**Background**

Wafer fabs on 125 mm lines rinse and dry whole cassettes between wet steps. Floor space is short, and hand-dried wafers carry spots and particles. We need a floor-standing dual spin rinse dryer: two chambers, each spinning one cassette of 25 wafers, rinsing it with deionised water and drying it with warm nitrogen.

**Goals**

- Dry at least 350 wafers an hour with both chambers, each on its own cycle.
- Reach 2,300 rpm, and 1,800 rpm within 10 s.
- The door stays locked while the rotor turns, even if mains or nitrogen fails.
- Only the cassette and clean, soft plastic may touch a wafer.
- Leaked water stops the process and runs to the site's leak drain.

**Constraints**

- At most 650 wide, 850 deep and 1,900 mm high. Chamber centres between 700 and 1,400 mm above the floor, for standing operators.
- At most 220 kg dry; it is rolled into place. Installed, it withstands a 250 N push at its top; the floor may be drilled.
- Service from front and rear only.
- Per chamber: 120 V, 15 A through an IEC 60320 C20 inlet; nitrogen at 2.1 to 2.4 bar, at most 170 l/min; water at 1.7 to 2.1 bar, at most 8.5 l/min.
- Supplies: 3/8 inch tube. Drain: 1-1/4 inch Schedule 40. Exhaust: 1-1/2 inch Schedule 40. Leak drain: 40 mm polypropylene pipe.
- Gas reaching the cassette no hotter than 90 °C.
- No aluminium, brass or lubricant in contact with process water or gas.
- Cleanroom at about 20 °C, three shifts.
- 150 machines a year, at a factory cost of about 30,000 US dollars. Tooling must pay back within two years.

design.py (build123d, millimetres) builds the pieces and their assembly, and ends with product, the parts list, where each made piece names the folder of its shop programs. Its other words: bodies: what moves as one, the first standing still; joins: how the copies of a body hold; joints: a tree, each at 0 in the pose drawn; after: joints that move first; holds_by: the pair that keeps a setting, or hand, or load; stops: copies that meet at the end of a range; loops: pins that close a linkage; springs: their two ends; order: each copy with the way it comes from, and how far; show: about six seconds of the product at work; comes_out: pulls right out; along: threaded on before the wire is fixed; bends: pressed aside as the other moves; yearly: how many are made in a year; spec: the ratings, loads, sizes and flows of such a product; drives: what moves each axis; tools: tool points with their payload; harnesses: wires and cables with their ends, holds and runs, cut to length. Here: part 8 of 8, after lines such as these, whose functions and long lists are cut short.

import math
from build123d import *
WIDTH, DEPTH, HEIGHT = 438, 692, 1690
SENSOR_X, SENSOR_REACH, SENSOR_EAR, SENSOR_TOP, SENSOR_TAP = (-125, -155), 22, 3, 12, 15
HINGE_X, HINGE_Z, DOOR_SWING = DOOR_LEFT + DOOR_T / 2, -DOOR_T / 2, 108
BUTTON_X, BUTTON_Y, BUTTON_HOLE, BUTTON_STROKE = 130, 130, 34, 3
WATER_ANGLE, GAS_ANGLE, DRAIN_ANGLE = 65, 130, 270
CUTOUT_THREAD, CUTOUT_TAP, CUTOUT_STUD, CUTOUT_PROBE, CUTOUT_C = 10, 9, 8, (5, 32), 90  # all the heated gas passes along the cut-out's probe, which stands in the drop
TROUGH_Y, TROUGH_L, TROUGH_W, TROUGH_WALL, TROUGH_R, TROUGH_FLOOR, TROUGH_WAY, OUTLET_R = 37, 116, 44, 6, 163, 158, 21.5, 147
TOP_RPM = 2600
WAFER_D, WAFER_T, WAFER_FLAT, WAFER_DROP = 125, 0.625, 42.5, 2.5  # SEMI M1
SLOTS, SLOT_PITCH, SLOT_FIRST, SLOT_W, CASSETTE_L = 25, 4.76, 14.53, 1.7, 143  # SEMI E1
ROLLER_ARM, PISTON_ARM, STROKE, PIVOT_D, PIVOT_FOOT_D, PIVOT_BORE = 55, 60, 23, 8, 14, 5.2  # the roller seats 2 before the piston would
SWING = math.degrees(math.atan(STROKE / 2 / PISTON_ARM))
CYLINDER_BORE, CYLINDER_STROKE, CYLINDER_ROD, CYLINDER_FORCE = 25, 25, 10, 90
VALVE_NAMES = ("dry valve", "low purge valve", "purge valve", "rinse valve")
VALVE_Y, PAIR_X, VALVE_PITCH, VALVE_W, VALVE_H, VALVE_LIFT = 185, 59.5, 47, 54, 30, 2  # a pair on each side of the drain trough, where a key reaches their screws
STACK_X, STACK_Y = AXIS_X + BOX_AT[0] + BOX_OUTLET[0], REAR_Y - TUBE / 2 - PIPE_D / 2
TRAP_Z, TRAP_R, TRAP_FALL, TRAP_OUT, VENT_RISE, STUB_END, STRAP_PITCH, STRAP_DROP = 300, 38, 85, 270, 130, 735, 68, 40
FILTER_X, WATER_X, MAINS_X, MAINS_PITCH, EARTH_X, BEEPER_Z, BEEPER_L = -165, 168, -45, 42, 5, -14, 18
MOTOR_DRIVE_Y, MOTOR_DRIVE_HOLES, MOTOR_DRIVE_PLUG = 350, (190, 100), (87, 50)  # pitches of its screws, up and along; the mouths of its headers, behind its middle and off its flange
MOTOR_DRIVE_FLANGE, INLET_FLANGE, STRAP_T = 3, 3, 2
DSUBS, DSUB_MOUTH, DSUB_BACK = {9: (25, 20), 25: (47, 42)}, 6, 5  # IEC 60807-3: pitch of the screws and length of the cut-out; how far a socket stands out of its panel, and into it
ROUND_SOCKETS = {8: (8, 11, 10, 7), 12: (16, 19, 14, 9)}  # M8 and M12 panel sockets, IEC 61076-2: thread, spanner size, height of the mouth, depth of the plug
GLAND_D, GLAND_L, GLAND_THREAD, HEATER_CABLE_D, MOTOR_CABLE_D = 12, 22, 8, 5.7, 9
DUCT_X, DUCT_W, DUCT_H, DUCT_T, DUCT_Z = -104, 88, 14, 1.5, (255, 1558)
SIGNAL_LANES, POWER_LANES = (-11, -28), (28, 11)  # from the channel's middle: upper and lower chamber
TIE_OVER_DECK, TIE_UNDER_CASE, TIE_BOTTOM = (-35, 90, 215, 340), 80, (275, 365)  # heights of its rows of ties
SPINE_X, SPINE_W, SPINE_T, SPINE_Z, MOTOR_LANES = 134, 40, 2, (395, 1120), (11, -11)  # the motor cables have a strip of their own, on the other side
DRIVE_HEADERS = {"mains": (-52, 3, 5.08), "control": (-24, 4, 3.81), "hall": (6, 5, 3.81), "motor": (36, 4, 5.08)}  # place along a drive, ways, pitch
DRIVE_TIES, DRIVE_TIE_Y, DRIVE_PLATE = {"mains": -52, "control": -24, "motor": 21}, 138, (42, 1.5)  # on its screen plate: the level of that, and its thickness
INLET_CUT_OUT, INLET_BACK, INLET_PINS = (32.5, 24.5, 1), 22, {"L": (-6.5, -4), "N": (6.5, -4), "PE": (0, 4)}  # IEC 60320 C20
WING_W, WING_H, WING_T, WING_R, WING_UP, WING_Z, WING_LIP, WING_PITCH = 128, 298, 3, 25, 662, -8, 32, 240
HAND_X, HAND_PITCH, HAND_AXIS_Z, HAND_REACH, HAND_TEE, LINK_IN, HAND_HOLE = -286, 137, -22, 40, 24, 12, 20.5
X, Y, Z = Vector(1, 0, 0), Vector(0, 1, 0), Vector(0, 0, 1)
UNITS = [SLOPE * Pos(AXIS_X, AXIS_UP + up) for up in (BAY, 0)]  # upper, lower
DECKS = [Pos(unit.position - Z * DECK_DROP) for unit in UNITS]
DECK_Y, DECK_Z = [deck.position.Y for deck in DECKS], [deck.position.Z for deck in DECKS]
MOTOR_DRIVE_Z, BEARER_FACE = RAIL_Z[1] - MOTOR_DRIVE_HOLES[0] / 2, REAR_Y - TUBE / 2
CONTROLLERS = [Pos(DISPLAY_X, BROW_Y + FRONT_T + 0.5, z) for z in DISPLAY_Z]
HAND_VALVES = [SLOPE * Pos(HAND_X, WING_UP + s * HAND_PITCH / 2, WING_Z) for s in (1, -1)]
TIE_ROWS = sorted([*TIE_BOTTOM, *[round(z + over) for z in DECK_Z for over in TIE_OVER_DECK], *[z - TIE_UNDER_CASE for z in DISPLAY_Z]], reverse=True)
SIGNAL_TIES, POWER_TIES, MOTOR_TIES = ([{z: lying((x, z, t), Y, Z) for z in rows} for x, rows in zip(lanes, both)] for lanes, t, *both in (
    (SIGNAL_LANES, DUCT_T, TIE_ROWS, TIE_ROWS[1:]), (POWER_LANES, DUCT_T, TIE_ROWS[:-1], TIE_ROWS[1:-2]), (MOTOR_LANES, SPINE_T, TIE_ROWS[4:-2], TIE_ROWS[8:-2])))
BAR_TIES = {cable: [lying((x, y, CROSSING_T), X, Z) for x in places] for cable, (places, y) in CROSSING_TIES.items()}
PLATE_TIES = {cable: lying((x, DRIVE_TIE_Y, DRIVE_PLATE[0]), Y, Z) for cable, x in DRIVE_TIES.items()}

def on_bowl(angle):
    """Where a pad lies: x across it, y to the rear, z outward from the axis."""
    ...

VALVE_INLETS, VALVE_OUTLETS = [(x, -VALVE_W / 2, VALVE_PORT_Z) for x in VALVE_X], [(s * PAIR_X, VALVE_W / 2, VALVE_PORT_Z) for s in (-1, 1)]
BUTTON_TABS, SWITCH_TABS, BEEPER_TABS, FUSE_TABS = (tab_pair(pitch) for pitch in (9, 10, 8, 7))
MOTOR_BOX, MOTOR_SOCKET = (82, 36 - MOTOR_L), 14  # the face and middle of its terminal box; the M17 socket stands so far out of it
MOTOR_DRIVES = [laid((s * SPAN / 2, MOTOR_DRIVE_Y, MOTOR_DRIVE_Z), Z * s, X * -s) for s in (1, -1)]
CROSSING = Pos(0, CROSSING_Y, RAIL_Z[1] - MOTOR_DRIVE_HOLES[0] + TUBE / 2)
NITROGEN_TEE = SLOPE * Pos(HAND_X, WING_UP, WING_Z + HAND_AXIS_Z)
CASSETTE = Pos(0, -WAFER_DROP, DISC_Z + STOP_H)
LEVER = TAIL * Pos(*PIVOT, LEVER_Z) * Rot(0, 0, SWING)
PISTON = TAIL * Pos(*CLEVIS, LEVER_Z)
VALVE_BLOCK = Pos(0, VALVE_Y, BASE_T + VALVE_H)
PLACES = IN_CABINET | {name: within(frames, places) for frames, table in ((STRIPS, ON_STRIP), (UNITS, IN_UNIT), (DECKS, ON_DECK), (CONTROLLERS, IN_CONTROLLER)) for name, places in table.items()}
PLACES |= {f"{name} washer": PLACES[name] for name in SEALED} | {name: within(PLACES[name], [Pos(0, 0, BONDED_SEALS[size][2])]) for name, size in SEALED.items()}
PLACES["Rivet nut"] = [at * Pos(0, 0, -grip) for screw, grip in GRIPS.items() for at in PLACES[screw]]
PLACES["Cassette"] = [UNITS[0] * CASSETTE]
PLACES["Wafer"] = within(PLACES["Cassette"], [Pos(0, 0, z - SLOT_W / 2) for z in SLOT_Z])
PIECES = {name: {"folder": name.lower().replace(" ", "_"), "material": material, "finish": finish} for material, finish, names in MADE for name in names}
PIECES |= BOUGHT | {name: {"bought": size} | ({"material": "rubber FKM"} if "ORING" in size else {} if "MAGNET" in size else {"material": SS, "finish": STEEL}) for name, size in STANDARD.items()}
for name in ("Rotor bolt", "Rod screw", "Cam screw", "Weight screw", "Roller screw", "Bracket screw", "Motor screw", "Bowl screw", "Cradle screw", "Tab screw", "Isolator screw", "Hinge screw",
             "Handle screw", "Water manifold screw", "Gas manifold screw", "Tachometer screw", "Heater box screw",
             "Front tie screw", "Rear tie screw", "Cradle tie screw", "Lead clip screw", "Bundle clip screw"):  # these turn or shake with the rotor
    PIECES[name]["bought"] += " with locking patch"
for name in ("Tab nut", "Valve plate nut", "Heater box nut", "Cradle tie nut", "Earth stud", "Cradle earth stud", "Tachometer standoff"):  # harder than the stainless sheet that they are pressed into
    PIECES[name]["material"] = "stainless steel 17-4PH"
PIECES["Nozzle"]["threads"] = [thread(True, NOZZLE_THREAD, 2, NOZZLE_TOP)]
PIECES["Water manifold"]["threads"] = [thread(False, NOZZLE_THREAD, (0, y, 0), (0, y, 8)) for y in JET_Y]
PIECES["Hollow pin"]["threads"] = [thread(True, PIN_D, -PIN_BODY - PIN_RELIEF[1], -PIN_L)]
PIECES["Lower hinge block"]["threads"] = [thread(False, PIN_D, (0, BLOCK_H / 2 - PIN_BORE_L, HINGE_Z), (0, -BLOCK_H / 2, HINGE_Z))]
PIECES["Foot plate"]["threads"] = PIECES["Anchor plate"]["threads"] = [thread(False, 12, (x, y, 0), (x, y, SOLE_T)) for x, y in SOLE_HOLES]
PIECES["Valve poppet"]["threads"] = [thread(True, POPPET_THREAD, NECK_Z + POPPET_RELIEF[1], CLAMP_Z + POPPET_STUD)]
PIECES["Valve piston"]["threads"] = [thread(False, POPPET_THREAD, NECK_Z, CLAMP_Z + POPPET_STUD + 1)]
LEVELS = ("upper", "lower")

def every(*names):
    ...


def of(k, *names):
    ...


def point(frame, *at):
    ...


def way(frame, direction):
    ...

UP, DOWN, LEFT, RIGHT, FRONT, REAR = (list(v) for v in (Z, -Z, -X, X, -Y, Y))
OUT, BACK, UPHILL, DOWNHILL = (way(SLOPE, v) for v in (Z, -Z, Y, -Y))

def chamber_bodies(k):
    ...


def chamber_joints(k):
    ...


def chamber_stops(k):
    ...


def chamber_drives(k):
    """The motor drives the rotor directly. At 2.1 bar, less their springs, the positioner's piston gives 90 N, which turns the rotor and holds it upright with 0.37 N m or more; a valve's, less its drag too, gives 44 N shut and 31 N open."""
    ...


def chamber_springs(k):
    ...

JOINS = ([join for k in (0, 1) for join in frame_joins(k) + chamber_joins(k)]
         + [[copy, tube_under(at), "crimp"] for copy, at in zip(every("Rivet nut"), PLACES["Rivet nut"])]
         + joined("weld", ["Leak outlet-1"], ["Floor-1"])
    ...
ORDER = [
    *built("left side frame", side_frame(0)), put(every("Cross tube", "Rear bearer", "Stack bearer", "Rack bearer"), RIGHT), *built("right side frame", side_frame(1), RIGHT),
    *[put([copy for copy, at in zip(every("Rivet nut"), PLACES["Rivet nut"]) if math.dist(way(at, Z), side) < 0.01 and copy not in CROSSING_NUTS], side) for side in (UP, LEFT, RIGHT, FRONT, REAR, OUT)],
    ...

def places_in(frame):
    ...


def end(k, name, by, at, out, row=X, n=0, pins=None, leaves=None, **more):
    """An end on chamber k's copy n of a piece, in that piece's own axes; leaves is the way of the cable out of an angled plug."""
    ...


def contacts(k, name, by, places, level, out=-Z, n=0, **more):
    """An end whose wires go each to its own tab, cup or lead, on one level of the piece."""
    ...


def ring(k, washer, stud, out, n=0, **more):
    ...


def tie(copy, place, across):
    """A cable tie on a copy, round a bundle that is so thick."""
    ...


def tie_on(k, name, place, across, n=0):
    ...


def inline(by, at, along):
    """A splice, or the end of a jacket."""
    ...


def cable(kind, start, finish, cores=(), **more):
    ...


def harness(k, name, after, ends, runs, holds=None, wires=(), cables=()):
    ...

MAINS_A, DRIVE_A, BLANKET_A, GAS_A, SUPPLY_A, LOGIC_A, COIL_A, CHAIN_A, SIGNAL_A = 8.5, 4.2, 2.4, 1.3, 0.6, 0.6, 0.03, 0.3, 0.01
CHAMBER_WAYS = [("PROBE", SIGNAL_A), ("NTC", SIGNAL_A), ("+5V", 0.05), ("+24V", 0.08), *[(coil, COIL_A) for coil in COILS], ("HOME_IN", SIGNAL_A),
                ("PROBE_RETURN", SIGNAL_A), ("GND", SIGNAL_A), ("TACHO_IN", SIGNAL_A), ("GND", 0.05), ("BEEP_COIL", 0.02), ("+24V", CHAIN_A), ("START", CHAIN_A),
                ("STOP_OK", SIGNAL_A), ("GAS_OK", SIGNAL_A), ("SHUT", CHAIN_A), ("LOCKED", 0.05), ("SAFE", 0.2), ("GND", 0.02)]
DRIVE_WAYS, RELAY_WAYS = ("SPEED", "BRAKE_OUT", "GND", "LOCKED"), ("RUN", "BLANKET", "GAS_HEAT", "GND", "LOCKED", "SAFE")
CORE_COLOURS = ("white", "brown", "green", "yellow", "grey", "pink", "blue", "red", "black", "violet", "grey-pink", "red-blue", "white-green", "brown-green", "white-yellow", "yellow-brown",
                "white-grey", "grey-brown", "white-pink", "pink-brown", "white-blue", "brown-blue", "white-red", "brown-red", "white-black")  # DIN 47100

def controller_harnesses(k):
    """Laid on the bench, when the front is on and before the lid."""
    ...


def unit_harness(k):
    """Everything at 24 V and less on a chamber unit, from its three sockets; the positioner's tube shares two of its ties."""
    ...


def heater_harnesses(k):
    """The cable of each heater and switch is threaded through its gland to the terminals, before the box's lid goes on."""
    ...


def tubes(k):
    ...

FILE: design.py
def cabinet_looms(k):
    """They are tied to channel, spine and bar of the bare frame, and plugged when units, controllers and utility strips are in. Ties are named by their height."""
    deck, case, laid_at, last = places_in(DECKS[k]), places_in(CONTROLLERS[k]), every("Crossing screw")[-1], of(0, "Strip screw")[-1]
    drive = places_in(MOTOR_DRIVES[k])

    def plug(name, by, mouth, **more):
        return end(k, name, by, (0, 0, mouth), Z, after=last, **more)

    def drive_plug(name):
        x, ways, pitch = DRIVE_HEADERS[name]
        return end(k, "Motor drive", f"pluggable {pitch} {ways}", (x, *MOTOR_DRIVE_PLUG), Y, keyed="coding keys")

    def lane(name, ties, across):
        return {f"z{z}": tie(f"{name}-1", PLACES[name][0] * place, across(z)) for z, place in ties[k].items()}

    def down(ties):
        """Along a lane, from tie to tie."""
        rows = list(ties[k])
        return [f"z{rows[0]}", *[item for upper, lower in zip(rows, rows[1:]) for item in (upper - lower + 1, f"z{lower}")]]

    def to_drive(name, across, crosses):
        """Ties on the drive's screen plate, and on the bar if the cable changes sides."""
        return {"plate": tie_on(k, "Motor drive", PLATE_TIES[name], across)} | {f"bar {n}": tie("Crossing bar-1", CROSSING * place, across) for n, place in enumerate(BAR_TIES[name]) if crosses}

    under, low, middle, high = (f"z{DECK_Z[k] + over:.0f}" for over in TIE_OVER_DECK)
    top, foot, m12 = f"z{TIE_ROWS[k]}", f"z{min(POWER_TIES[k])}", ROUND_SOCKETS[12][2]
    over_top = [DUCT_X + POWER_LANES[k], BEARER_FACE - 32, TIE_ROWS[k] + 46]  # the cables rise clear of the channel's side before they turn
    power = harness(
        k, "power loom", laid_at,
        {"controller": plug("Controller inlet", "C19", INLET_FLANGE), "heater outlet": plug("Heater outlet", "M12 power 5", m12, keyed="K-coded"), "drive outlet": plug("Drive outlet", "M12 power 3", m12, keyed="S-coded"),
         "heaters": plug("Heater inlet", "M12 power 5", m12, keyed="K-coded", leaves=Y), "drive": drive_plug("mains"), "jacket": inline("strip", [DUCT_X + POWER_LANES[k], BEARER_FACE - 18, DECK_Z[k] + 60], [0, -0.6, -0.8]),
         "inlet": contacts(k, "Mains inlet", "spade 6.3", {pin: INLET_PINS[pin] for pin in "LN"}, -INLET_BACK, after=last), "stud": ring(k, "Earth lock washer", "Earth stud", X, 1, after=last)},
        [["controller", (188, 202)[k], case(55, 412, 0), over_top, top], ["heater outlet", 128, over_top, top], ["drive outlet", (140, 150)[k], over_top, top],
         down(POWER_TIES), [high, (230, 300)[k], deck(-110, 445, 275), deck(-130, 410, 235), "heaters"],
         [low, 32, "jacket"], ["jacket", (100, 110)[k], [-58, 618, DECK_Z[k] + 34], "inlet"], ["jacket", (170, 185)[k], [-45, 625, DECK_Z[k] + 46], [20, 655, DECK_Z[k] + 24], "stud"],
         [foot, *([206, [-73, 632, 314], [-62, 562, 292], "bar 0", 80, "bar 1", 100], [215])[k], "plate", 42, "drive"]],
        lane("Cable channel", POWER_TIES, lambda z: 15.4 if z > DECK_Z[k] else 6.4) | to_drive("mains", 6.4, k == 0),
        [("L_IN", "jacket.1", "inlet.L", "2.5 mm2 black", MAINS_A), ("N", "jacket.2", "inlet.N", "2.5 mm2 white", MAINS_A), ("PE", "jacket.3", "stud.1", "2.5 mm2 green-yellow")],
        [cable("3x2.5 cable", "controller", "jacket", [("L_IN", "L", "1", "black", MAINS_A), ("N", "N", "2", "white", MAINS_A), ("PE", "PE", "3", "green-yellow")]),
         cable("4x1.0 cable", "heater outlet", "heaters", [("L_BLANKET", "1", "1", "black", BLANKET_A), ("L_GAS", "2", "2", "red", GAS_A), ("N", "4", "4", "white", BLANKET_A + GAS_A), ("PE", "PE", "PE", "green-yellow")]),
         cable("3x1.0 cable", "drive outlet", "drive", [("L_MOTOR", "1", "1", "black", DRIVE_A), ("N", "3", "2", "white", DRIVE_A), ("PE", "PE", "3", "green-yellow")])])
    signal = harness(
        k, "signal loom", laid_at,
        {"controller": plug("Chamber socket", "D-sub 25", DSUB_MOUTH), "drive control": plug("Drive control socket", "D-sub 9", DSUB_MOUTH), "unit": plug("Unit socket", "D-sub 25", DSUB_MOUTH),
         "drive": drive_plug("control"), "leak": plug("Leak socket", "M8 4", ROUND_SOCKETS[8][2]), "sensor": end(k, "Leak sensor", "lead", (0, -SENSOR_REACH, SENSOR_TOP), Z)},
        [["controller", 150, top], ["drive control", (150, 160)[k], top], down(SIGNAL_TIES), [middle, (190, 255)[k], "unit"], [under, (130, 210)[k], "leak"], [f"z{TIE_BOTTOM[0]}", (133, 134)[k], "sensor"],
         [foot, *([205, [-113, 630, 318], [-88, 562, 292], "bar 0", 80, "bar 1", 135], [205])[k], "plate", 42, "drive"]],
        lane("Cable channel", SIGNAL_TIES, lambda z: 13.5 if z > DECK_Z[k] + TIE_OVER_DECK[1] + 1 else 9.6 if z > TIE_BOTTOM[0] else 4.4) | to_drive("control", 5.4, k == 0),
        cables=[cable("25x0.14 screened cable", "controller", "unit", [(net, str(n + 1), str(n + 1), CORE_COLOURS[n], amps) for n, (net, amps) in enumerate(CHAMBER_WAYS)]),
                cable("4x0.25 screened cable", "drive control", "drive", [(net, str(n + 1), str(n + 1), CORE_COLOURS[n], SIGNAL_A) for n, net in enumerate(DRIVE_WAYS)]),
                cable("3x0.25 cable", "leak", "sensor", [("+24V", "1", "1", "brown", CHAIN_A), ("GND", "3", "3", "blue", 0.02), ("LEAK_OK", "4", "4", "black", CHAIN_A)])])
    phases = [("U", "brown", 3), ("V", "black", 3), ("W", "grey", 3), ("PE", "green-yellow", 0)]
    halls = [("HALL_5V", "red", 0.02), ("HALL_GND", "blue", 0.02), ("HALL_A", "white", SIGNAL_A), ("HALL_B", "green", SIGNAL_A), ("HALL_C", "yellow", SIGNAL_A)]
    motor = harness(
        k, "motor cable", laid_at,
        {"motor": end(k, "Motor case", "M17 9", (MOTOR_BOX[0] + MOTOR_SOCKET, 0, MOTOR_BOX[1]), X, leaves=Vector(0, -0.6, -0.8), after=last),
         "jacket": inline("strip", drive(DRIVE_TIES["motor"], DRIVE_TIE_Y - 10, DRIVE_PLATE[0] + MOTOR_CABLE_D / 2), FRONT), "phases": drive_plug("motor"), "halls": drive_plug("hall")},
        [["motor", *([158, [SPINE_X + MOTOR_LANES[k], BEARER_FACE - 22, SPINE_Z[1]]], [235])[k], *down(MOTOR_TIES), *([205], [245, "bar 0", 80, "bar 1", 160])[k], "plate", 10, "jacket"], ["jacket", 38, "phases"], ["jacket", 38, "halls"]],
        lane("Cable spine", MOTOR_TIES, lambda z: MOTOR_CABLE_D) | to_drive("motor", MOTOR_CABLE_D, k == 1),
        [(net, f"jacket.{n + 1}", f"phases.{n + 1}", f"0.75 mm2 {hue}", amps) for n, (net, hue, amps) in enumerate(phases)]
        + [(net, f"jacket.{n + 5}", f"halls.{n + 1}", f"0.25 mm2 {hue}", amps) for n, (net, hue, amps) in enumerate(halls)],
        [cable("9x0.25 screened motor cable", "motor", "jacket", [(net, str(n + 1), str(n + 1), hue + " 0.75 mm2" * (n < len(phases)), amps) for n, (net, hue, amps) in enumerate(phases + halls)], d=MOTOR_CABLE_D)])
    beeper = harness(k, "beeper cable", last, {"socket": end(k, "Beeper socket", "M8 3", (0, 0, ROUND_SOCKETS[8][2]), Z), "beeper": contacts(k, "Beeper", "spade 2.8", BEEPER_TABS, -BEEPER_L)},
                     [["socket", (120, 195)[k], "beeper"]], cables=[cable("2x0.34 cable", "socket", "beeper", [("+24V", "1", "1", "brown", 0.02), ("BEEP_COIL", "4", "2", "black", 0.02)])])
    earth = harness(k, "inlet earth", of(k, "Inlet screw")[-1], {"inlet": contacts(k, "Mains inlet", "spade 6.3", {"PE": INLET_PINS["PE"]}, -INLET_BACK), "stud": ring(k, "Earth lock washer", "Earth stud", X)},
                    [["inlet", 120, "stud"]], wires=[("PE", "inlet.PE", "stud.1", "AWG14 green-yellow")])
    return [power, signal, motor, beeper, earth]


HARNESSES = [made for k in (0, 1) for made in (*controller_harnesses(k), unit_harness(k), *heater_harnesses(k), *cabinet_looms(k), *tubes(k))]


def chamber_flows(k):
    level, valves = LEVELS[k], DECKS[k] * VALVE_BLOCK
    media = [{"of": "nitrogen", "bar": 2.4}] * 3 + [{"of": "water", "bar": 2.1}]
    return [{**media[0], "in": point(NITROGEN_TEE, 0, 0, -HAND_TEE), "out": point(HAND_VALVES[k], 0, (1, -1)[k] * (HAND_REACH - 4), HAND_AXIS_Z),
             "open": {f"{level} hand valve": 0}, "shut": {f"{level} hand valve": 90}, "bore": 6},
            *[{**media[n], "in": point(valves, *VALVE_INLETS[n]), "out": point(valves, *VALVE_OUTLETS[n // 2]), "open": {f"{level} {name}": VALVE_LIFT}, "shut": {f"{level} {name}": 0}}
              for n, name in enumerate(VALVE_NAMES)],
            {"of": "water", "bar": 0, "in": point(UNITS[k] * on_bowl(DRAIN_ANGLE), 0, TROUGH_Y, OUTLET_R), "out": [STACK_X - 2 * TRAP_R, STUB_END - 5, TRAP_OUT]}]


def in_both(moves):
    return {f"{level} {joint}": value for level in LEVELS for joint, value in moves.items()}


product = {
    "name": "Stacked dual spin rinse dryer",
    "yearly": 150,
    "pieces": PIECES,
    "bodies": {"frame": every("Bottom rail")} | chamber_bodies(0) | chamber_bodies(1) | {"cassette": every("Cassette", "Wafer")},
    "joins": JOINS,
    "joints": chamber_joints(0) + chamber_joints(1) + [
        {"name": "cassette", "type": "slide", "on": "upper rotor", "moves": "cassette", "at": point(UNITS[0] * CASSETTE, 0, 0, 0), "axis": OUT, "range": [0, 260], "comes_out": True, "holds_by": "hand", "after": {"upper positioner": STROKE, "upper door": DOOR_SWING}}],
    "stops": chamber_stops(0) + chamber_stops(1) + [{"joint": "cassette", "at": 0, "between": ["Cassette-1", "Cassette stop-1"]}],
    "loops": [{"between": [f"{level} lever", f"{level} positioner"], "type": "slot", "at": point(unit * PISTON, 0, 0, 0), "axis": OUT, "along": way(unit * LEVER, X)} for level, unit in zip(LEVELS, UNITS)],
    "springs": chamber_springs(0) + chamber_springs(1),
    "bends": [list(pair) for pair in zip(every("Valve diaphragm"), every("Valve poppet"))],
    "drives": chamber_drives(0) + chamber_drives(1),
    "tools": [{"on": disc, "at": point(unit * CASSETTE, 0, 0, CASSETTE_L / 2), "payload_kg": 1} for disc, unit in zip(every("Rotor disc"), UNITS)],
    "harnesses": HARNESSES,
    "order": ORDER,
    "show": [{"move": in_both({"positioner": STROKE}), "seconds": 0.3},
             {"move": in_both({"door": DOOR_SWING}), "seconds": 1}, {"move": {"cassette": 240}, "seconds": 0.7}, {"move": {"cassette": 0}, "seconds": 0.7},
             {"move": in_both({"door": 0}), "seconds": 1},
             {"move": in_both({"start": BUTTON_STROKE}), "seconds": 0.2},
             {"move": in_both({"start": 0, "positioner": 0, "rinse valve": VALVE_LIFT, "low purge valve": VALVE_LIFT}), "seconds": 0.3},
             {"move": in_both({"rotor": 210}), "seconds": 0.7, "steady": True},
             {"move": in_both({"rotor": 270, "rinse valve": 0}), "seconds": 0.2, "steady": True},
             {"move": in_both({"rotor": 540, "purge valve": VALVE_LIFT}), "seconds": 0.6, "steady": True},
             {"move": in_both({"rotor": 1020, "low purge valve": 0, "purge valve": 0, "dry valve": VALVE_LIFT}), "seconds": 1.1, "steady": True},
             {"move": in_both({"rotor": 1080, "positioner": STROKE, "dry valve": 0}), "seconds": 0.4},
             {"move": in_both({"positioner": 0, "hand valve": 90}), "seconds": 0.5}],
    "spec": {
        "size": [WIDTH + WING_W, None, HEIGHT],
        "grams": 170000,
        "wafer": WAFER_D, "rpm": TOP_RPM, "bar": 2.4, "range_c": [20, 82], "volts": 120, "watts": 1800,
        "meets": ["DI water", "nitrogen"],
        "wetted": every("Bowl shell", "Bowl back", "Bowl boss", "Drain trough", "Drain tube", "Water manifold", "Nozzle", "Swirl core", "Rotor ring", "Rotor disc", "Drive plate", "Window", "Door seal",
                        "Valve block", "Valve diaphragm", "Valve poppet", "Pilot manifold", "Solenoid valve", "Purge check valve", "Gas manifold", "Cartridge heater", "Heater cutout", "Manifold gasket", "Water pad", "Gas pad",
                        "Bowl seal", "Support rod", "Guide rod", "Retaining rod", "Rod sleeve"),
        "hot": {copy: celsius for name, celsius in (("Cartridge heater", 105), ("Heater cutout", CUTOUT_C), ("Blanket heater", 82), ("Heater box", 45), ("Heater box lid", 45))
                for copy in every(name)},  # the box holds only terminals, and is as warm as the cabinet's air
        "mates": [["Wafer-1", "wafer 125"], ["Cassette-1", "wafer slots 125"], ["Drain stub-1", "Schedule 40 pipe 42.2"], ["Exhaust stub-1", "Schedule 40 pipe 48.3"],
                  *[[copy, "compression fitting 9.53"] for copy in every("Nitrogen tee", "Bulkhead union")], *[[copy, "IEC 60320 C20"] for copy in every("Mains inlet")]],
        "loads": [{"in": copy, "bar": 2.4} for copy in every("Water manifold", "Gas manifold", "Pilot manifold", "Lock block", "Valve block", "Valve cylinder")] + [{"joint": f"{level} rotor", "newton_metres": 3.9} for level in LEVELS],
        "work": [{"drive": f"{level} positioner", "by": "fluid", "out": f"{level} lever", "travel": 2 * SWING, "newtons": 4000, "rated": CYLINDER_FORCE} for level in LEVELS],
        "flows": chamber_flows(0) + chamber_flows(1),
    },
}
